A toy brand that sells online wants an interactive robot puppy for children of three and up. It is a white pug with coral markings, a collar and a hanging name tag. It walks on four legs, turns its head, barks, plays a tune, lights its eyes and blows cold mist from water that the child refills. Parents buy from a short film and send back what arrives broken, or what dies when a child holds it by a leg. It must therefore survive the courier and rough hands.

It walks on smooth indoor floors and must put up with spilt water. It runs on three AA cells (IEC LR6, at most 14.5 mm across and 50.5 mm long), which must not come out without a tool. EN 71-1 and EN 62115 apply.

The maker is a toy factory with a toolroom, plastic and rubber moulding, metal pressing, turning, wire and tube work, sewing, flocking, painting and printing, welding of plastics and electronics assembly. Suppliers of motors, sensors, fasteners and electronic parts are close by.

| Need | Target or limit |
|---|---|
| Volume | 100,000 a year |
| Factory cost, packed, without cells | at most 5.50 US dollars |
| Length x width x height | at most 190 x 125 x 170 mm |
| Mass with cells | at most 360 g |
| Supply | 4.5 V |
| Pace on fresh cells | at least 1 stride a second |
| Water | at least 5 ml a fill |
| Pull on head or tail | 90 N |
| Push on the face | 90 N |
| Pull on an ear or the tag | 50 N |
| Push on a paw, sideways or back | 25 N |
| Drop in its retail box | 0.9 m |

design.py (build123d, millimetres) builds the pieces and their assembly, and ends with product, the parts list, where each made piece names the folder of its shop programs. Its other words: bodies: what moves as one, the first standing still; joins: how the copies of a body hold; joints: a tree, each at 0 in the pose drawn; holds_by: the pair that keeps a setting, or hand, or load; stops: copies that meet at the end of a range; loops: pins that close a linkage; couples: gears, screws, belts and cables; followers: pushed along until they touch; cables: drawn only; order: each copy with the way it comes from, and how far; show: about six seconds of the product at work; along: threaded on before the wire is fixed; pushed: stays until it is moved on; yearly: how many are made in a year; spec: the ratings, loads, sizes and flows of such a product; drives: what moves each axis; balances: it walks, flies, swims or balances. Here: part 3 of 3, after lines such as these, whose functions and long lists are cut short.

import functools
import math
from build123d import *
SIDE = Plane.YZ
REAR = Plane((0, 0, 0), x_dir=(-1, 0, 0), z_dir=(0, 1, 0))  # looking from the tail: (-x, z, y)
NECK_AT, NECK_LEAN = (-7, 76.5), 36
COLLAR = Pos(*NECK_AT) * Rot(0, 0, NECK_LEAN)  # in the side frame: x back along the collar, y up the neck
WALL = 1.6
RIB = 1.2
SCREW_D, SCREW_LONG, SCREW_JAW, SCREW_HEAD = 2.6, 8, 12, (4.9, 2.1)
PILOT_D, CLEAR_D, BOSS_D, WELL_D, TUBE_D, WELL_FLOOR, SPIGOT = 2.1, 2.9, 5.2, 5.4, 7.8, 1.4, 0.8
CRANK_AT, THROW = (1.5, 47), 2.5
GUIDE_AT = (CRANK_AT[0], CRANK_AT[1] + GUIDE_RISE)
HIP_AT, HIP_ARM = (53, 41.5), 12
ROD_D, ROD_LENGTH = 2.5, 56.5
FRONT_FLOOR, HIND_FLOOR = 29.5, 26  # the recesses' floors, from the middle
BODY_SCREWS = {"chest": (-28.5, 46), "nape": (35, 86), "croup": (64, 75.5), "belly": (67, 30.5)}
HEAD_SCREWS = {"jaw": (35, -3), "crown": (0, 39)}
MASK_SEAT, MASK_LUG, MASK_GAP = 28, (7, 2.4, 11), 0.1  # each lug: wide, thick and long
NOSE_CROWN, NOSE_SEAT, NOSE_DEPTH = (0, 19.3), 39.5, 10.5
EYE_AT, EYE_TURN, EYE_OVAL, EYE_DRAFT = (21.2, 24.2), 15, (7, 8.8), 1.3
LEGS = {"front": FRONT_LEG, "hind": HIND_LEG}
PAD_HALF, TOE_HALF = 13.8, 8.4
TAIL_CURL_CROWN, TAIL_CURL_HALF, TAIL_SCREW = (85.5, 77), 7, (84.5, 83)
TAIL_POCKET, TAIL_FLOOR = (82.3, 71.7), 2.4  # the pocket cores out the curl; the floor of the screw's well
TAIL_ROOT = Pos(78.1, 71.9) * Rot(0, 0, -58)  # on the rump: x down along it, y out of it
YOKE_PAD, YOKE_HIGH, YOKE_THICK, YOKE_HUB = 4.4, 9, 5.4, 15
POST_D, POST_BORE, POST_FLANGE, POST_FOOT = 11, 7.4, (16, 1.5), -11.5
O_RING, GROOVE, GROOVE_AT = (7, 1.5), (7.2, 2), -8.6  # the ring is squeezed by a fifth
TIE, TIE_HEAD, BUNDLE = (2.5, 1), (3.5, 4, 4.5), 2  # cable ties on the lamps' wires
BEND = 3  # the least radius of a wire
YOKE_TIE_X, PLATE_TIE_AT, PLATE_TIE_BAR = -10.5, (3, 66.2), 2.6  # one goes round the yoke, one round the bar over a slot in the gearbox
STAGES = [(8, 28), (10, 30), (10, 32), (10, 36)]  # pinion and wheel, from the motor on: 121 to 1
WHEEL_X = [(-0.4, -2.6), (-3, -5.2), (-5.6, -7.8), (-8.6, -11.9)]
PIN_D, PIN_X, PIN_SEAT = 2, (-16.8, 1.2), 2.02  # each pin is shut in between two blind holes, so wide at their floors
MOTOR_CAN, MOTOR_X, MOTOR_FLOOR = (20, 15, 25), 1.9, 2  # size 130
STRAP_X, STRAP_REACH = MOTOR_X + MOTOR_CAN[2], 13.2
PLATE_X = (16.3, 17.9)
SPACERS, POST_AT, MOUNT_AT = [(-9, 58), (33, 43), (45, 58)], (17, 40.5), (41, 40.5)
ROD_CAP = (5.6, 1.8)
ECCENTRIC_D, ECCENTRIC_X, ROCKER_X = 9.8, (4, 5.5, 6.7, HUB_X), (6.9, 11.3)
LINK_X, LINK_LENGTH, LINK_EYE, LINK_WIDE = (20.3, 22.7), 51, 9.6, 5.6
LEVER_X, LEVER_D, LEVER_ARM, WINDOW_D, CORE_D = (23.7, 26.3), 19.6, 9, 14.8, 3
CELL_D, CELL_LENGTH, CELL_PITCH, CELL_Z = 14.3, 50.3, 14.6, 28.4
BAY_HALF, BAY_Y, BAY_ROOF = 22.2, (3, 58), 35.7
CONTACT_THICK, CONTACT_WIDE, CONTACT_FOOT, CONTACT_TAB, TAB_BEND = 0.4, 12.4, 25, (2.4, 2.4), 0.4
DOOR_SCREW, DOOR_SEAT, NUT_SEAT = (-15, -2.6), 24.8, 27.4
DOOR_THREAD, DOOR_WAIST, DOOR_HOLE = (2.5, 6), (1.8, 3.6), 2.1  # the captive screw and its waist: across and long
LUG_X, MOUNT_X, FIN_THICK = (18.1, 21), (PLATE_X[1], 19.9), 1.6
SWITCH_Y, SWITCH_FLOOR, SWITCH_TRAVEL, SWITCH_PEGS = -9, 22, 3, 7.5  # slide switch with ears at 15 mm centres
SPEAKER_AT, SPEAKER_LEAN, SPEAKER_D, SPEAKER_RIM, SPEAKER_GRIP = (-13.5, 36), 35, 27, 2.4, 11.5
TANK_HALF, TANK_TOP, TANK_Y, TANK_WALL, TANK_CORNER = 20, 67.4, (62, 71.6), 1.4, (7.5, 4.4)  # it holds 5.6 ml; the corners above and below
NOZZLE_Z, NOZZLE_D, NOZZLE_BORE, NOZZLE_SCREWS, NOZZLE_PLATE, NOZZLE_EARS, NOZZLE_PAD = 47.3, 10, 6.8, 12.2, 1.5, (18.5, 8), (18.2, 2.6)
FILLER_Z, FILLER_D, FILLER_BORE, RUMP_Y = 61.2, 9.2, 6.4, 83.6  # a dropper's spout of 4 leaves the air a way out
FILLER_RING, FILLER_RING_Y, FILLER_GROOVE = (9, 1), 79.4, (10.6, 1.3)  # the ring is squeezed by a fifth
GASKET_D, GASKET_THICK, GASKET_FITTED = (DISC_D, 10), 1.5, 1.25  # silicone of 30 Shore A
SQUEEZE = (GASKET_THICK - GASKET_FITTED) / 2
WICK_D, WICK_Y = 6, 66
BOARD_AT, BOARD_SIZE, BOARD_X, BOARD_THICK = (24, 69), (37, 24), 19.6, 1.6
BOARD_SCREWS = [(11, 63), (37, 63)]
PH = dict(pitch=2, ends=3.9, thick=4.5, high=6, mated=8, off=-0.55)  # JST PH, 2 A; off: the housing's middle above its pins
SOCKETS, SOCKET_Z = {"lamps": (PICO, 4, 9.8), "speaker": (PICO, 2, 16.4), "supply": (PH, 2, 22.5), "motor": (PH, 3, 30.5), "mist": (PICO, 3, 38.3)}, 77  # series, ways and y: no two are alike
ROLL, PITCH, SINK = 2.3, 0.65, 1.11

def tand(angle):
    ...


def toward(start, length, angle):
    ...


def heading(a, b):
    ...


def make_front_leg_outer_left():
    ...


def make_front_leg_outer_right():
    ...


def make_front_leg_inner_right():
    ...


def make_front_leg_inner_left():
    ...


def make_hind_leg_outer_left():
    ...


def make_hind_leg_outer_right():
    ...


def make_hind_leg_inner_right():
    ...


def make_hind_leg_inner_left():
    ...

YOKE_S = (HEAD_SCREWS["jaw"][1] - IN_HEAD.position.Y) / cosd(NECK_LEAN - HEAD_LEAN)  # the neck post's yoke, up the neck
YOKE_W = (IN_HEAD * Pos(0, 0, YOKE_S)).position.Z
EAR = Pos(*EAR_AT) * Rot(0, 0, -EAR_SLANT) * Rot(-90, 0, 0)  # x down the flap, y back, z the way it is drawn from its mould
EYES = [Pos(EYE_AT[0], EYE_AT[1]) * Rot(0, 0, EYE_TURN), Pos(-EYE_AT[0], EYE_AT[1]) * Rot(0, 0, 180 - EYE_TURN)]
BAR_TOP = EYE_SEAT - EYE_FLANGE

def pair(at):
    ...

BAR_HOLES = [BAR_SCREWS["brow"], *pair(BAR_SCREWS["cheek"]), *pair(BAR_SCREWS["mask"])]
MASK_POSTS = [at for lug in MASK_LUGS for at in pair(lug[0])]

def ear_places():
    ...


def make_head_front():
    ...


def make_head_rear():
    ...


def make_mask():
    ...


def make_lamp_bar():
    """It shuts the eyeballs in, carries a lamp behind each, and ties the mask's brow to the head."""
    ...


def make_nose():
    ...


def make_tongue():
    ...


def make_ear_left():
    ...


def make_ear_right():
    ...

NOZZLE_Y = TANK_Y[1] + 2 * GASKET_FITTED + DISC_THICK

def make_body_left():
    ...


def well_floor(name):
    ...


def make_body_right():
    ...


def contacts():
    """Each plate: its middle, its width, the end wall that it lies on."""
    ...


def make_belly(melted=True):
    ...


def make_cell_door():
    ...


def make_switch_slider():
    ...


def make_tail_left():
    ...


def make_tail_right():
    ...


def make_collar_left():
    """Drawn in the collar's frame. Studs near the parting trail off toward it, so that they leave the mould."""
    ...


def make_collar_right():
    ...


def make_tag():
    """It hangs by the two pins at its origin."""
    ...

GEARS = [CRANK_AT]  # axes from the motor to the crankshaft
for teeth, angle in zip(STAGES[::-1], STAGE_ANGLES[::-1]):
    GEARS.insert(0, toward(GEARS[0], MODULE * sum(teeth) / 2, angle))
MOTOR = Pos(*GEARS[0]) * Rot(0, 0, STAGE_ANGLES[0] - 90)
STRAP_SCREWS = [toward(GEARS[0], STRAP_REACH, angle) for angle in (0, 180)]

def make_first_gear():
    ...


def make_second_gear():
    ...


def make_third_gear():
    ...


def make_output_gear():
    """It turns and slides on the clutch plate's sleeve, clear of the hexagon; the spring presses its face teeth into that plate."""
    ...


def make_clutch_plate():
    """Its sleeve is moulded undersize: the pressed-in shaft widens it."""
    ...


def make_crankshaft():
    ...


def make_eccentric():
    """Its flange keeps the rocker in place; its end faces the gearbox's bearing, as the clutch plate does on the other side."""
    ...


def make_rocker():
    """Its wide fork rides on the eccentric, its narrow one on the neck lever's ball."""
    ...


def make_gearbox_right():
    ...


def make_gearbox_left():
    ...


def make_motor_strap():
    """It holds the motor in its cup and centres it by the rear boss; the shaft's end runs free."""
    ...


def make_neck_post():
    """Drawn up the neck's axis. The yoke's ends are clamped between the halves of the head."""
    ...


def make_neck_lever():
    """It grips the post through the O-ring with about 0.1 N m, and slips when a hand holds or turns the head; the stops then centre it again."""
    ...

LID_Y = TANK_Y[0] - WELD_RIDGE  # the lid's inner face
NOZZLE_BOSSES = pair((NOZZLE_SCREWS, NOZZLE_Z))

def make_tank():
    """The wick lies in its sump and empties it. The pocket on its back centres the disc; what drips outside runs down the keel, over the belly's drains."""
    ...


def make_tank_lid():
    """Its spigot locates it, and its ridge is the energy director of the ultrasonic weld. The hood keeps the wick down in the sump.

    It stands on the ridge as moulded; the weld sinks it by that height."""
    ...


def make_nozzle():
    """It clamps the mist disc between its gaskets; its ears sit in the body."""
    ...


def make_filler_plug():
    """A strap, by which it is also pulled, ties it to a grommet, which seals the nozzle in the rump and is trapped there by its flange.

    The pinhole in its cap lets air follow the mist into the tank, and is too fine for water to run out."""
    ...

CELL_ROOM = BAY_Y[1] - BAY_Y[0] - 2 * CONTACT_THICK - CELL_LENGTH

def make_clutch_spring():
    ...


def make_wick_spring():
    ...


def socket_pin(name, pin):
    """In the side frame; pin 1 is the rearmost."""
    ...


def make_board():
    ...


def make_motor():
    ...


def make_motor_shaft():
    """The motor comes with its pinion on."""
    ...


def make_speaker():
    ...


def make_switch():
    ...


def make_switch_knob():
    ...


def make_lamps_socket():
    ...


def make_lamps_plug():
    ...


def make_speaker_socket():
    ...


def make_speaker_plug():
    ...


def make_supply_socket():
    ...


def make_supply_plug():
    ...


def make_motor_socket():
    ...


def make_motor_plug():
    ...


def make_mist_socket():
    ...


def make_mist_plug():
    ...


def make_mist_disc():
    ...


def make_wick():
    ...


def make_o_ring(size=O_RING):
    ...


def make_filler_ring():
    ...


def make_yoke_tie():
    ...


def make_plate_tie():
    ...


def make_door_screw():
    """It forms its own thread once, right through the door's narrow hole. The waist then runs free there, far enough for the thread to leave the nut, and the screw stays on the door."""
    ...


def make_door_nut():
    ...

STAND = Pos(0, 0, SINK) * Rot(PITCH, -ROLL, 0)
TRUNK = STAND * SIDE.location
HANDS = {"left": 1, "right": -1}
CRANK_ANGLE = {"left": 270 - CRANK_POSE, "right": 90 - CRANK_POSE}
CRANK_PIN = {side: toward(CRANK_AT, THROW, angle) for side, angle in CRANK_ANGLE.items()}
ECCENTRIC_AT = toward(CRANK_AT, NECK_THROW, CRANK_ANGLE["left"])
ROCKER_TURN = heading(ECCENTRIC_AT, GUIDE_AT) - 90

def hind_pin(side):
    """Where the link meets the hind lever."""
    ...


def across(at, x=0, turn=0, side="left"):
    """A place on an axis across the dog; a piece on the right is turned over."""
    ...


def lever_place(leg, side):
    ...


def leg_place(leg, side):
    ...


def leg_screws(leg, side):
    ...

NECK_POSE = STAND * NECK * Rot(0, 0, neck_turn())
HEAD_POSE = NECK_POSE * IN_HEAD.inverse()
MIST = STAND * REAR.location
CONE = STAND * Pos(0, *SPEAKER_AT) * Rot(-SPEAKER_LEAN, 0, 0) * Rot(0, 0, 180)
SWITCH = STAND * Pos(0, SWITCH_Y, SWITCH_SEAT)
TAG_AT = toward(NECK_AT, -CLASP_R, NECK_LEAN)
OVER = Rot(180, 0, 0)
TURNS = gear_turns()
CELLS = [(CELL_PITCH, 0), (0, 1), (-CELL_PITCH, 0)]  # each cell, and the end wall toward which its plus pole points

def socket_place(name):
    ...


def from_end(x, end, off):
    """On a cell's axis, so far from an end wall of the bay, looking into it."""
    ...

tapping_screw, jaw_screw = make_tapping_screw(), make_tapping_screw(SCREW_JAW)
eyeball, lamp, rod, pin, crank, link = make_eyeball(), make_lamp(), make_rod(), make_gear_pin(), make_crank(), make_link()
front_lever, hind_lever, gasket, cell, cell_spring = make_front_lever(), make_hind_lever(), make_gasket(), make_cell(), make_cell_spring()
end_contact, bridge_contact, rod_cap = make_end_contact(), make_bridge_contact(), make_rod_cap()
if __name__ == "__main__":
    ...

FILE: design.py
    assembly = Compound(children=[
        TRUNK * make_body_left(),  # Body left-1
        TRUNK * make_body_right(),  # Body right-1
        STAND * make_belly(),  # Belly-1
        STAND * make_cell_door(),  # Cell door-1
        TRUNK * make_tail_left(),  # Tail left-1
        TRUNK * make_tail_right(),  # Tail right-1
        TRUNK * COLLAR * make_collar_left(),  # Collar left-1
        TRUNK * COLLAR * make_collar_right(),  # Collar right-1
        STAND * Pos(0, *TAG_AT) * Rot(90 - PITCH, 0, 0) * make_tag(),  # Tag-1
        HEAD_POSE * make_head_front(),  # Head front-1
        HEAD_POSE * make_head_rear(),  # Head rear-1
        HEAD_POSE * make_mask(),  # Mask-1
        *[HEAD_POSE * eye * eyeball for eye in EYES],  # Eyeball
        HEAD_POSE * Pos(0, 0, NOSE_SEAT) * make_nose(),  # Nose-1
        HEAD_POSE * make_tongue(),  # Tongue-1
        HEAD_POSE * ear_places()[0] * make_ear_left(),  # Ear left-1
        HEAD_POSE * ear_places()[1] * make_ear_right(),  # Ear right-1
        HEAD_POSE * make_lamp_bar(),  # Lamp bar-1
        *[HEAD_POSE * Pos(*at, BAR_TOP - WALL - 1) * lamp for at in pair(EYE_AT)],  # Lamp
        NECK_POSE * make_neck_post(),  # Neck post-1
        NECK_POSE * Pos(0, 0, GROOVE_AT) * make_o_ring(),  # O-ring-1
        NECK_POSE * make_neck_lever(),  # Neck lever-1
        NECK_POSE * Pos(YOKE_TIE_X, 0, YOKE_S) * SIDE.location * make_yoke_tie(),  # Yoke tie-1
        STAND * Pos(-sum(PLATE_X) / 2, *PLATE_TIE_AT) * REAR.location * make_plate_tie(),  # Plate tie-1
        leg_place("front", "left") * make_front_leg_outer_left(),  # Front leg outer left-1
        leg_place("front", "left") * make_front_leg_inner_left(),  # Front leg inner left-1
        leg_place("front", "right") * make_front_leg_outer_right(),  # Front leg outer right-1
        leg_place("front", "right") * make_front_leg_inner_right(),  # Front leg inner right-1
        leg_place("hind", "left") * make_hind_leg_outer_left(),  # Hind leg outer left-1
        leg_place("hind", "left") * make_hind_leg_inner_left(),  # Hind leg inner left-1
        leg_place("hind", "right") * make_hind_leg_outer_right(),  # Hind leg outer right-1
        leg_place("hind", "right") * make_hind_leg_inner_right(),  # Hind leg inner right-1
        TRUNK * make_gearbox_left(),  # Gearbox left-1
        TRUNK * make_gearbox_right(),  # Gearbox right-1
        TRUNK * MOTOR * Pos(0, 0, MOTOR_X) * make_motor(),  # Motor-1
        across(GEARS[0], MOTOR_X, TURNS[0]) * make_motor_shaft(),  # Motor shaft-1
        across(GEARS[0], STRAP_X) * make_motor_strap(),  # Motor strap-1
        across(GEARS[1], 0, TURNS[1]) * make_first_gear(),  # First gear-1
        across(GEARS[2], 0, TURNS[2]) * make_second_gear(),  # Second gear-1
        across(GEARS[3], 0, TURNS[3]) * make_third_gear(),  # Third gear-1
        across(CRANK_AT, 0, TURNS[4]) * make_output_gear(),  # Output gear-1
        across(CRANK_AT, 0, TURNS[4]) * make_clutch_plate(),  # Clutch plate-1
        across(CRANK_AT, WHEEL_X[3][0]) * make_clutch_spring(),  # Clutch spring-1
        across(CRANK_AT, 0, TURNS[4]) * make_crankshaft(),  # Crankshaft-1
        across(CRANK_AT, 0, CRANK_ANGLE["left"]) * make_eccentric(),  # Eccentric-1
        across(GUIDE_AT, 0, ROCKER_TURN) * make_rocker(),  # Rocker-1
        *[across(at, PIN_X[0]) * pin for at in GEARS[1:4]],  # Gear pin
        *[across(at) * rod for at in (GUIDE_AT, HIP_AT)],  # Rod
        *[across(GUIDE_AT, hand * (ROD_LENGTH / 2 - ROD_CAP[1]), 0, side) * rod_cap for side, hand in HANDS.items()],  # Rod cap
        *[across(CRANK_AT, 0, CRANK_ANGLE["left"], side) * crank for side in HANDS],  # Crank
        *[across(CRANK_PIN[side], hand * sum(LINK_X) / 2, heading(CRANK_PIN[side], hind_pin(side))) * link for side, hand in HANDS.items()],  # Link
        *[across(at, 0, turn, side) * front_lever for side in HANDS for at, turn in [lever_place("front", side)]],  # Front lever
        *[across(at, 0, turn, side) * hind_lever for side in HANDS for at, turn in [lever_place("hind", side)]],  # Hind lever
        MIST * make_tank(),  # Tank-1
        MIST * make_tank_lid(),  # Tank lid-1

        MIST * Pos(0, NOZZLE_Z) * make_nozzle(),  # Nozzle-1
        *[MIST * Pos(0, NOZZLE_Z, y) * gasket for y in (TANK_Y[1] - SQUEEZE, NOZZLE_Y - GASKET_THICK + SQUEEZE)],  # Gasket
        MIST * Pos(0, NOZZLE_Z, TANK_Y[1] + GASKET_FITTED) * make_mist_disc(),  # Mist disc-1
        MIST * Pos(0, NOZZLE_Z, WICK_Y) * make_wick(),  # Wick-1
        MIST * Pos(0, NOZZLE_Z, LID_Y) * make_wick_spring(),  # Wick spring-1
        MIST * Pos(0, FILLER_Z, RUMP_Y) * make_filler_plug(),  # Filler plug-1
        MIST * Pos(0, FILLER_Z, FILLER_RING_Y) * make_filler_ring(),  # Filler ring-1
        across(BOARD_AT, -BOARD_X, 0, "right") * make_board(),  # Board-1
        socket_place("lamps") * make_lamps_socket(),  # Lamps socket-1
        socket_place("lamps") * make_lamps_plug(),  # Lamps plug-1
        socket_place("speaker") * make_speaker_socket(),  # Speaker socket-1
        socket_place("speaker") * make_speaker_plug(),  # Speaker plug-1
        socket_place("supply") * make_supply_socket(),  # Supply socket-1
        socket_place("supply") * make_supply_plug(),  # Supply plug-1
        socket_place("motor") * make_motor_socket(),  # Motor socket-1
        socket_place("motor") * make_motor_plug(),  # Motor plug-1
        socket_place("mist") * make_mist_socket(),  # Mist socket-1
        socket_place("mist") * make_mist_plug(),  # Mist plug-1
        CONE * make_speaker(),  # Speaker-1
        SWITCH * make_switch(),  # Switch-1
        SWITCH * Pos(-SWITCH_TRAVEL / 2, 0) * make_switch_knob(),  # Switch knob-1
        STAND * Pos(-SWITCH_TRAVEL / 2, SWITCH_Y, SWITCH_FLOOR) * make_switch_slider(),  # Switch slider-1
        *[from_end(x, end, 0) * end_contact for x, _, end in contacts()[::2]],  # End contact
        *[from_end(x, end, 0) * bridge_contact for x, _, end in contacts()[1::2]],  # Bridge contact
        *[from_end(x, 1 - end, CONTACT_THICK) * cell_spring for x, end in CELLS],  # Cell spring
        *[from_end(x, 1 - end, CONTACT_THICK + CELL_ROOM) * cell for x, end in CELLS],  # Cell
        STAND * Pos(*DOOR_SCREW, DOOR_SEAT - RIB) * OVER * make_door_screw(),  # Door screw-1
        STAND * Pos(*DOOR_SCREW, NUT_SEAT) * make_door_nut(),  # Door nut-1
        *[across(at, -well_floor(name), 0, "right") * tapping_screw for name, at in BODY_SCREWS.items()],  # Screw
        *[across(at, -PLATE_X[1], 0, "right") * tapping_screw for at in SPACERS],  # Screw
        *[place * tapping_screw for leg in LEGS for side in HANDS for place in leg_screws(leg, side)],  # Screw
        *[HEAD_POSE * Pos(*at, BAR_TOP - WALL) * OVER * tapping_screw for at in BAR_HOLES],  # Screw
        *[HEAD_POSE * Pos(*HEAD_SCREWS["crown"], -WELL_FLOOR) * OVER * tapping_screw],  # Screw
        *[MIST * Pos(*at, NOZZLE_Y + NOZZLE_PLATE) * tapping_screw for at in NOZZLE_BOSSES],  # Screw
        *[across(at, -BOARD_X - BOARD_THICK, 0, "right") * tapping_screw for at in BOARD_SCREWS],  # Screw
        *[across(TAIL_SCREW, -TAIL_FLOOR, 0, "right") * tapping_screw],  # Screw
        *[HEAD_POSE * Pos(*at, MASK_SEAT - MASK_LUG[1]) * OVER * tapping_screw for at in MASK_POSTS],  # Screw
        *[across(at, STRAP_X + WALL) * tapping_screw for at in STRAP_SCREWS],  # Screw
        *[across(MOUNT_AT, hand * (MOUNT_X[1] - 0.02), 0, side) * tapping_screw for side, hand in HANDS.items()],  # Screw
        *[HEAD_POSE * Pos(*at, YOKE_W - YOKE_PAD / 2 - WELL_FLOOR) * OVER * jaw_screw for at in pair(HEAD_SCREWS["jaw"])],  # Jaw screw
    ])


def spot(*point, on=STAND):
    return [round(v, 4) for v in (on * Pos(*point)).position]


def way(*direction, on=STAND):
    return [round(b - a, 4) for a, b in zip(spot(0, 0, 0, on=on), spot(*direction, on=on))]


def copies(name, first, last):
    return [f"{name}-{k}" for k in range(first, last + 1)]


def made(name, material, finish, **more):
    return {name: {"folder": name.lower().replace(" ", "_"), "material": material, "finish": finish, **more}}


def hinge(name, on, moves, at, x=0, **more):
    return {"name": name, "type": "hinge", "on": on, "moves": moves, "at": spot(x, *at), "axis": LEFT, **more}


def put(names, direction=None, travel=40, **more):
    step = {"put": [names] if isinstance(names, str) else names, **more}
    return {**step, "from": direction, "travel": travel} if direction else step


def lead(colour, *points):
    """A 28 AWG wire; points are in the dog's frame unless they name their body."""
    return {"d": 0.9, "finish": f"{colour} plastic", "through": [list(p) if isinstance(p[0], str) else ["body", spot(*p)] for p in points]}


def to_plug(name, pin):
    """From inside, round the board's edge and into a plug: the two in front over its top edge, the others round its rear one."""
    (y, z), top = socket_pin(name, pin), -BOARD_X - BOARD_THICK - SOCKETS[name][0]["mated"]
    if name in ("lamps", "speaker"):
        return [(-15.5, y, z + 2.5), (-19, y, z + 5.5), *((x, y, level) for x, level in (toward((top, z + BEND), BEND, angle) for angle in range(90, 271, 45)))]
    edge, level = BOARD_AT[0] + BOARD_SIZE[0] / 2 + 2.5, z - 8 + pin
    run = [(-30, edge - 7, level), (top - BEND, y + 2.5, level + 0.5)] * (name != "mist")
    return [(-17.5, edge, level), (-26, edge, level), (-29.3, edge - 2.5, level), *run, *((x, y, level) for x, level in (toward((top, z - BEND), BEND, angle) for angle in (180, 135, 90)))]


def lamp_lead(hand, pole):
    x, y = hand * 0.5, pole - 0.5
    on_yoke = YOKE_S + (YOKE_HIGH + BUNDLE) / 2 + x
    on_plate = [(0.9 * y - sum(PLATE_X) / 2, PLATE_TIE_AT[0] + along, PLATE_TIE_AT[1] + (PLATE_TIE_BAR + BUNDLE) / 2 + x) for along in (-2, 0, 2)]
    in_neck = [(YOKE_TIE_X - 5, y, on_yoke + 4), (YOKE_TIE_X - 2, y, on_yoke), (YOKE_TIE_X + 2, y, on_yoke), (x - 3, y, on_yoke + 1.5), (x, y, YOKE_S), (x, y, 4), (x, y, POST_FOOT + 1)]
    return lead(POLES[pole], ("head", spot(hand * EYE_AT[0] + 2.5 * pole - 1.25, EYE_AT[1], BAR_TOP - WALL - 5, on=HEAD_POSE)), ("head", spot(hand * 12, 20 + pole, 1, on=HEAD_POSE)),
                *(("head", spot(*point, on=NECK_POSE)) for point in in_neck),
                (x - 2.5, 2 + y, 64.5), (x - 8, y - 1, 65.5), (y - 14, -2.5, 68.5 + x), *on_plate, (y - 15, 8.5, 72 + x), *to_plug("lamps", 2 + hand + pole))


WHITE, CORAL, NATURAL, GREY = "#f4f3ef plastic", "#ff6455 plastic", "#efeadb plastic", "#70757a plastic"
ABS, POM, POLES = "ABS", "acetal (POM)", ("red", "black")
LEFT, RIGHT, UP, DOWN, BACK = way(1, 0, 0), way(-1, 0, 0), way(0, 0, 1), way(0, 0, -1), way(0, 1, 0)
AHEAD, BEHIND, DOWN_NECK = way(0, 0, 1, on=HEAD_POSE), way(0, 0, -1, on=HEAD_POSE), way(0, 0, -1, on=NECK_POSE)
OUT, IN = {"left": LEFT, "right": RIGHT}, {"left": RIGHT, "right": LEFT}
LIMBS = [(leg, side, k) for leg in LEGS for k, side in enumerate(HANDS, 1)]
LEG_SCREWS = {(leg, side): copies("Screw", 8 + 2 * n, 9 + 2 * n) for n, (leg, side, _) in enumerate(LIMBS)}
BODY_SCREW, GEARBOX_SCREW, BAR_SCREW, NOZZLE_SCREW = copies("Screw", 1, 4), copies("Screw", 5, 7), copies("Screw", 16, 20), copies("Screw", 22, 23)
MASK_SCREW, STRAP_SCREW, MOUNT_SCREW = copies("Screw", 27, 30), copies("Screw", 31, 32), copies("Screw", 33, 34)
PLUGS, HEADERS = ([f"{name.title()} {half}-1" for name in SOCKETS] for half in ("plug", "socket"))
GEAR_NAMES = ["Motor shaft", "First gear", "Second gear", "Third gear", "Output gear"]
GEAR_JOINTS = ["motor", "first gear", "second gear", "third gear", "crank"]
MOTOR_NAME, SWITCH_NAME = "DC motor 130, 4.5 V 9800 rpm, with pinion m0.5 z8 and 100 nF", "slide switch SPDT 2 A 30 V"
HIP_RANGE = {"left": [-18, 7], "right": [-7, 17.5]}
SPRUNG = ["Bridge contact-2", "Bridge contact-1", "End contact-2"]  # the plates that carry the cells' springs
TAB_TOP = BAY_ROOF + RIB + TAB_BEND + CONTACT_THICK
THROAT = [(-10, -13, 64.5), (-13, -3, 70), (-13, 8, 74)]


def shell(leg, half, side):
    return f"{leg.title()} leg {half} {side}"


product = {
    "name": "Walking pug with mist",
    "yearly": 100000,
    "pieces": {
        **{k: v for name in ("Body left", "Body right", "Cell door", "Head front", "Head rear", "Switch slider", "Nozzle", "Tank", "Tank lid", "Lamp bar", "Eyeball",
                             *(shell(leg, half, side) for leg, side, _ in LIMBS for half in ("outer", "inner"))) for k, v in made(name, ABS, WHITE).items()},
        **{k: v for name in ("Mask", "Ear left", "Ear right", "Collar left", "Collar right", "Tail left", "Tail right") for k, v in made(name, ABS, CORAL).items()},
        **made("Belly", ABS, WHITE, set=True), **made("Nose", ABS, "#111111 plastic"), **made("Tongue", ABS, "#d81818 plastic"), **made("Tag", ABS, "#5cc6dc plastic"),
        **made("Gearbox left", ABS, GREY), **made("Gearbox right", ABS, GREY), **made("Motor strap", ABS, GREY), **made("Neck post", POM, NATURAL), **made("Neck lever", POM, NATURAL),
        **{k: v for name in ("First gear", "Third gear", "Clutch plate", "Rod cap") for k, v in made(name, "PA6", NATURAL).items()},
        **{k: v for name in ("Second gear", "Output gear", "Eccentric", "Rocker", "Crank", "Link", "Front lever", "Hind lever") for k, v in made(name, POM, NATURAL).items()},
        **made("Crankshaft", "stainless steel 304", "stainless steel"), **made("Rod", "stainless steel 304", "stainless steel"),
        **made("Clutch spring", "spring steel", "steel"), **made("Cell spring", "spring steel", "nickel"), **made("Wick spring", "stainless steel 304", "stainless steel"),
        **made("End contact", "brass C260", "nickel", set=True), **made("Bridge contact", "brass C260", "nickel", set=True),
        **made("Gasket", "silicone", "white rubber"), **made("Filler plug", "silicone", "white rubber"), **made("Board", "FR4", "green plastic"),
        "Motor": {"bought": MOTOR_NAME, "material": "steel", "finish": "zinc steel", "grams": 16},
        "Motor shaft": {"bought": MOTOR_NAME, "material": "steel", "finish": NATURAL, "grams": 1},
        "Switch": {"bought": SWITCH_NAME, "material": "steel", "finish": "nickel", "grams": 0.7},
        "Switch knob": {"bought": SWITCH_NAME, "material": "PA6", "finish": "black plastic", "grams": 0.1},
        "Speaker": {"bought": "speaker 27 mm 8 ohm 0.25 W", "material": "steel", "finish": "black plastic", "grams": 5},
        "Mist disc": {"bought": "piezo mesh atomiser disc 16 mm 110 kHz 1.5 W", "material": "stainless steel 304", "finish": "stainless steel", "grams": 0.7},
        "Wick": {"bought": "cotton wick rod 6 mm", "material": "felt", "finish": "white felt", "grams": 0.1},  # pressed cotton fibre
        "Lamp": {"bought": "LED 3", "finish": "clear"},
        "Cell": {"bought": "CELL AA"},
        "O-ring": {"bought": f"ORING {O_RING[0]}x{O_RING[1]}"},
        "Filler ring": {"bought": f"ORING {FILLER_RING[0]}x{FILLER_RING[1]}"},
        **{f"{name.title()} {half}": {"bought": f"{'JST PH 2 A' if series is PH else 'Molex PicoBlade 1 A'} {ways}-way {kind}", "material": "PA6", "finish": NATURAL, "grams": 0.1}
           for name, (series, ways, _) in SOCKETS.items() for half, kind in (("socket", "shrouded header"), ("plug", "crimp housing"))},
        **{name: {"bought": "cable tie 2.5 x 60", "material": "PA6", "finish": NATURAL, "grams": 0.1} for name in ("Yoke tie", "Plate tie")},
        "Gear pin": {"bought": "ISO2338 2x18"},
        "Screw": {"bought": f"TAPPING {SCREW_D}x{SCREW_LONG}"},
        "Jaw screw": {"bought": f"TAPPING {SCREW_D}x{SCREW_JAW}"},
        "Door screw": {"bought": "captive pan head screw M2.5x6, waisted", "material": "steel", "finish": "zinc steel", "grams": 0.4,
                       "threads": [{"male": True, "d": DOOR_THREAD[0], "pitch": 0.45, "from": [0, 0, -DOOR_WAIST[1]], "to": [0, 0, -DOOR_THREAD[1]]}]},
        "Door nut": {"bought": "ISO4032 M2.5"},
    },
    "bodies": {
        "body": ["Body left-1"],
        # The neck lever, like the output gear, is listed with what it drives, though both slip when they are overloaded
        "head": ["Neck lever-1", "O-ring-1", "Yoke tie-1", "Head front-1", "Head rear-1", "Mask-1", "Nose-1", "Tongue-1", "Ear left-1", "Ear right-1", "Lamp bar-1", "Neck post-1", "Screw-21",
                 *copies("Eyeball", 1, 2), *copies("Lamp", 1, 2), *copies("Jaw screw", 1, 2), *BAR_SCREW, *MASK_SCREW],
        **{f"{side} {leg} leg": [shell(leg, "outer", side) + "-1", shell(leg, "inner", side) + "-1", f"{leg.title()} lever-{k}", *LEG_SCREWS[leg, side]] for leg, side, k in LIMBS},
        "crank": ["Crankshaft-1", "Output gear-1", "Clutch plate-1", "Clutch spring-1", "Eccentric-1", "Crank-1", "Crank-2"],
        **{joint: [name + "-1"] for joint, name in zip(GEAR_JOINTS[:4], GEAR_NAMES)},
        "left link": ["Link-1"], "right link": ["Link-2"], "rocker": ["Rocker-1"], "tag": ["Tag-1"], "switch": ["Switch slider-1", "Switch knob-1"],
    },
    "joins": [
        # The hexagon carries the torque, and the gearbox and the levers shut these four in along it: nothing hangs on the press.
        *([name, "Crankshaft-1", "press"] for name in ("Crank-1", "Crank-2", "Eccentric-1", "Clutch plate-1")),
        *([cap, "Rod-1", "press"] for cap in copies("Rod cap", 1, 2)),  # they hold the chassis together until the body's pockets shut them in
        *([header, "Board-1", "solder"] for header in HEADERS), *([plug, header, "press"] for plug, header in zip(PLUGS, HEADERS)),
        *([f"{leg.title()} lever-{k}", shell(leg, "inner", side) + "-1", "snap"] for leg, side, k in LIMBS),
        ["O-ring-1", "Neck post-1", "press"], ["Neck lever-1", "O-ring-1", "press"], ["Yoke tie-1", "Neck post-1", "tie"], ["Plate tie-1", "Gearbox right-1", "tie"],
        *([f"Collar {side}-1", f"Body {side}-1", "glue"] for side in HANDS),
        ["Nose-1", "Mask-1", "glue"], ["Tongue-1", "Mask-1", "glue"], *([lamp, "Lamp bar-1", "glue"] for lamp in copies("Lamp", 1, 2)),
        *([f"Ear {side}-1", f"Head {half}-1", "glue"] for side in HANDS for half in ("front", "rear")),
        ["Filler plug-1", "Tank-1", "press"], ["Filler plug-1", "Nozzle-1", "press"], ["Filler ring-1", "Tank-1", "press"],
        ["Tank lid-1", "Tank-1", "weld"],  # ultrasonic
        *(["Belly-1", name, "stake"] for name in ("Switch-1", "Door nut-1")),
        *([name, "Belly-1", "stake"] for name in (*copies("End contact", 1, 2), *copies("Bridge contact", 1, 2))),  # their tabs are bent over
        *([spring, plate, "solder"] for spring, plate in zip(copies("Cell spring", 1, 3), SPRUNG)),
    ],
    "joints": [
        hinge("crank", "body", "crank", CRANK_AT),
        *(hinge(joint, "body", joint, at) for joint, at in zip(GEAR_JOINTS[:4], GEARS)),
        *(hinge(f"{side} shoulder", "crank", f"{side} front leg", CRANK_PIN[side], hand * LEVER_X[0]) for side, hand in HANDS.items()),
        *(hinge(f"{side} link", "crank", f"{side} link", CRANK_PIN[side], hand * sum(LINK_X) / 2) for side, hand in HANDS.items()),
        *(hinge(f"{side} hip", "body", f"{side} hind leg", HIP_AT, hand * HIND_FLOOR, range=HIP_RANGE[side]) for side, hand in HANDS.items()),
        hinge("rocker", "body", "rocker", GUIDE_AT, sum(ROCKER_X) / 2),
        # The range is the rocker's; a hand turns the head some 3 degrees further each way, to the ribs on the deck
        {"name": "neck", "type": "hinge", "on": "body", "moves": "head", "at": spot(0, *NECK_AT), "axis": way(0, 0, 1, on=NECK_POSE), "range": [-19, 12]},
        hinge("tag", "body", "tag", TAG_AT, slack=True),
        {"name": "switch", "type": "slide", "on": "body", "moves": "switch", "at": spot(0, SWITCH_Y, SWITCH_FLOOR), "axis": LEFT, "range": [0, SWITCH_TRAVEL], "holds_by": ["Switch knob-1", "Switch-1"]},
    ],
    "stops": [{"joint": "switch", "at": at, "between": ["Switch knob-1", "Switch-1"]} for at in (0, SWITCH_TRAVEL)],
    "loops": [
        *({"type": "slot", "between": [f"{side} front leg", "body"], "at": spot(hand * sum(LEVER_X) / 2, *GUIDE_AT), "axis": LEFT, "along": way(0, *toward((0, 0), 1, heading(CRANK_PIN[side], GUIDE_AT)))} for side, hand in HANDS.items()),
        *({"between": [f"{side} link", f"{side} hind leg"], "at": spot(hand * sum(LINK_X) / 2, *hind_pin(side)), "axis": LEFT} for side, hand in HANDS.items()),
        {"type": "slot", "between": ["rocker", "crank"], "at": spot(sum(ROCKER_X) / 2, *ECCENTRIC_AT), "axis": LEFT, "along": way(0, *toward((0, 0), 1, ROCKER_TURN + 90))},
    ],
    "followers": [{"joint": "neck", "between": ["Neck lever-1", "Rocker-1"], "pushed": True}],
    "couples": [{"follows": GEAR_JOINTS[k], "drive": GEAR_JOINTS[k + 1], "ratio": -large / small, "between": [GEAR_NAMES[k] + "-1", GEAR_NAMES[k + 1] + "-1"]} for k, (small, large) in reversed(list(enumerate(STAGES)))],
    # The motor gives 5 mN m stalled and 9800 rpm free at 4.5 V: 0.4 N m through 121 to 1. Gears, clutch and journals get silicone grease.
    # The clutch slips first: its spring gives 20.6 N at lift-off, which with the gear's drag on pinion and sleeve is 0.11 N m greased (friction 0.15) and 0.17 dry.
    "drives": [{"joint": "crank", "by": ["Motor-1", "Motor shaft-1"], "rated": 0.07, "peak": 0.11, "speed": 400}],
    "balances": True,
    # One rail: 4.5 V from three AA cells, through the slide switch (the only stop), plug J3 and the board's polarity guard Q5 and 1.5 A resettable fuse.
    # Motor: 0.3 A running, 1.7 A stalled, transistor Q1 with diode D1, plug J4. Mist disc: 0.3 A in bursts, Q2 with the tapped coil L1, plug J5.
    # Speaker: 0.15 A at its peaks, voice chip U2 and Q3, plug J2. Eye lamps: 10 mA each, Q4 and R5, plug J1, by four wires through the neck post, tied at both ends.
    "cables": [
        lead("red", (CELL_PITCH, BAY_Y[0] + 2, TAB_TOP), (14, 2.5, 38.4), (12, 0.8, 38), (9, -0.3, 35), (8, -0.8, 30), (6.2, -4, 27.6), (3.8, -6.8, 29.3), (3, SWITCH_Y + 0.7, 29.8)),
        lead("red", (0, SWITCH_Y + 0.7, 29.8), (-2.5, -6, 29.3), (-6, -3.8, 27.6), (-7.5, -0.8, 30), (-7, -1.5, 35.5), (-6, -7, 42), (-7, -14, 52), *THROAT, (-10, 30, 75), (-12, 42.5, 72), *to_plug("supply", 2)),
        lead("black", (-CELL_PITCH, BAY_Y[1] - 2, TAB_TOP), (-13, 53, 37.9), (-10, 48.5, 38.6), (-8, 46.5, 46), (-8, 50.5, 55), (-8, 49, 64), (-12, 46, 69), *to_plug("supply", 1)),
        *(lead(POLES[pole], ("body", spot(8 * pole - 4, 9.4, MOTOR_X + MOTOR_CAN[2] - 2, on=TRUNK * MOTOR)), *[(24, 35.5, 80.3)] * pole, (21, 28.5 + pole, 83), (12, 26.5 + pole, 83.3), (-3, 33 + pole, 81), (-11, 43, 74 - pole), *to_plug("motor", 3 - pole)) for pole in (0, 1)),
        *(lead(POLES[pole], ("body", spot(5 * pole - 2.5, 10, SPEAKER_RIM + 0.5, on=CONE)), (1 - 5 * pole, -17, 50), (-5 - 2 * pole, -16, 58), *((x + 1 + pole, y, z) for x, y, z in THROAT), *to_plug("speaker", 2 - pole)) for pole in (0, 1)),
        *(lead(POLES[pole], *((x - k, y, z - k) for k in [0.7 * pole - 0.35] for x, y, z in [(-5.6, NOZZLE_Y - 1.55, 52.9), (-8.4, NOZZLE_Y - 1.5, 55.7), (-11.5, 73.2, 62), (-12, 72.2, 68.2), (-13, 60, 69.5), (-13, 49, 71)]), *to_plug("mist", 3 - 2 * pole)) for pole in (0, 1)),
        *(lamp_lead(hand, pole) for hand in (1, -1) for pole in (0, 1)),
    ],
    "order": [
        {"group": "board", "steps": [put("Board-1"), put(HEADERS, RIGHT)]},
        {"group": "gearbox", "steps": [
            put("Gearbox right-1"), put([*copies("Gear pin", 1, 3), "Rod-1"], LEFT, 60), put("Crank-2", RIGHT), put("Crankshaft-1", LEFT),
            *(put(name + "-1", LEFT, 60) for name in ("Clutch plate", "Output gear", "Third gear", "Second gear", "First gear", "Clutch spring", "Eccentric", "Rocker", "Gearbox left")),
            put(GEARBOX_SCREW, RIGHT), put("Crank-1", LEFT), put(["Motor-1", "Motor shaft-1"], LEFT), put("Motor strap-1", LEFT), put(STRAP_SCREW, LEFT),
            put("@board", RIGHT), put(copies("Screw", 24, 25), RIGHT), put("Rod-2", LEFT, 60),
            *(put(f"{name}-{k}", OUT[side]) for k, side in enumerate(HANDS, 1) for name in ("Hind lever", "Link", "Front lever", "Rod cap"))]},
        *({"group": f"sprung contact {k}", "steps": [put(plate), put(f"Cell spring-{k}", way(0, 2 * end - 1, 0), 10)]} for k, (plate, (_, end)) in enumerate(zip(SPRUNG, CELLS), 1)),
        {"group": "chassis", "steps": [
            put("Belly-1"), put(["Switch slider-1", "Door nut-1"], UP), put(["Switch-1", "Switch knob-1"], UP), put("End contact-1", DOWN),
            *(put(f"@sprung contact {k}", DOWN) for k in (1, 2, 3)), put("@gearbox", UP, 60), *(put(name, OUT[side]) for name, side in zip(MOUNT_SCREW, HANDS))]},
        {"group": "mist unit", "steps": [
            put("Tank lid-1"), put("Wick spring-1", BACK), put("Tank-1", BACK), *(put(name, BACK) for name in ("Wick-1", "Gasket-1", "Mist disc-1", "Gasket-2", "Nozzle-1")), put(NOZZLE_SCREW, BACK),
            put("Filler ring-1", BACK), put("Filler plug-1", BACK)]},
        {"group": "tail", "steps": [put("Tail left-1"), put("Tail right-1", RIGHT), put("Screw-26", RIGHT)]},
        {"group": "lamps", "steps": [put("Lamp bar-1"), put(copies("Lamp", 1, 2), BEHIND)]},
        {"group": "neck", "steps": [put("Neck post-1"), put("O-ring-1", DOWN_NECK, 15), put("Neck lever-1", DOWN_NECK, 15)]},
        {"group": "head", "steps": [
            put("Head front-1"), put("Mask-1", AHEAD), put(MASK_SCREW, BEHIND, 60), put(["Nose-1", "Tongue-1"], AHEAD), put(copies("Eyeball", 1, 2), BEHIND), put("@lamps", BEHIND), put(BAR_SCREW, BEHIND),
            put("@neck", BEHIND), put("Yoke tie-1", in_place="tied"), put("Head rear-1", BEHIND, 60), put(["Screw-21", *copies("Jaw screw", 1, 2)], BEHIND, 60),
            *(put(f"Ear {side}-1", way(0, 0, 1, on=HEAD_POSE * place)) for side, place in zip(HANDS, ear_places()))]},
        *({"group": f"{side} {leg} leg", "steps": [put(shell(leg, "outer", side) + "-1"), put(shell(leg, "inner", side) + "-1", IN[side]), put(LEG_SCREWS[leg, side], IN[side])]} for leg, side, _ in LIMBS),
        put("Body left-1"), put("Speaker-1", RIGHT), put("@mist unit", RIGHT, 60), put("@chassis", RIGHT, 80), put("@tail", RIGHT),
        put("@head", path=[way(-9, 0, 0), way(0, 0, 70, on=NECK_POSE)]), put("Plate tie-1", in_place="tied"), put(PLUGS, RIGHT),
        put("Body right-1", path=[way(-27.5, 0, 0), way(0, 0, -6, on=NECK_POSE), way(-30, 0, 0)]), put(BODY_SCREW, RIGHT, 50),  # its neck bearing ducks under the head's rim
        *(put(f"@{side} {leg} leg", OUT[side]) for leg, side, _ in LIMBS),
        put("Collar left-1", LEFT, 50), put("Tag-1", RIGHT), put("Collar right-1", RIGHT, 50),
        *(put(f"Cell-{k + 1}", path=[way(0, 0, -15), way(-CELLS[k][0] / 2, 0, -1), way(0, 0, -30)]) for k in (0, 2)), put("Cell-2", DOWN),
        put("Cell door-1", path=[way(0, -25, -25 * tand(7)), way(0, 0, -30)], turn={"at": spot(0, BAY_Y[1], 17), "axis": LEFT, "angle": 7}), put("Door screw-1", DOWN),
    ],
    "show": [{"move": {"switch": SWITCH_TRAVEL}, "seconds": 0.6}, {"light": True, "seconds": 0.8}, {"move": {"crank": 1530}, "seconds": 4.6, "steady": True}],
    "spec": {
        "size": [110, 160, 155],
        "grams": 325,
        "volts": 4.5,
        "loads": [  # a child's hand
            {"on": "Head rear-1", "newtons": 90, "way": way(0, 0, 1, on=NECK_POSE)},
            {"on": "Tail left-1", "newtons": 90, "way": way(0, 1, 0, on=TRUNK * TAIL_ROOT)},
            {"on": "Tag-1", "newtons": 50, "way": DOWN},
            {"on": "Mask-1", "newtons": 90, "way": BEHIND, "at": spot(0, -10, 46, on=HEAD_POSE)},
            {"on": "Ear left-1", "newtons": 50, "way": way(0, 0, 1, on=HEAD_POSE * EAR)},
            *({"on": shell(leg, "outer", "left") + "-1", "newtons": 25, "way": push, "at": spot(*LEGS[leg]["pad_crown"], PAD_HALF, on=leg_place(leg, "left"))} for leg in LEGS for push in (RIGHT, BACK)),
        ],
    },
}
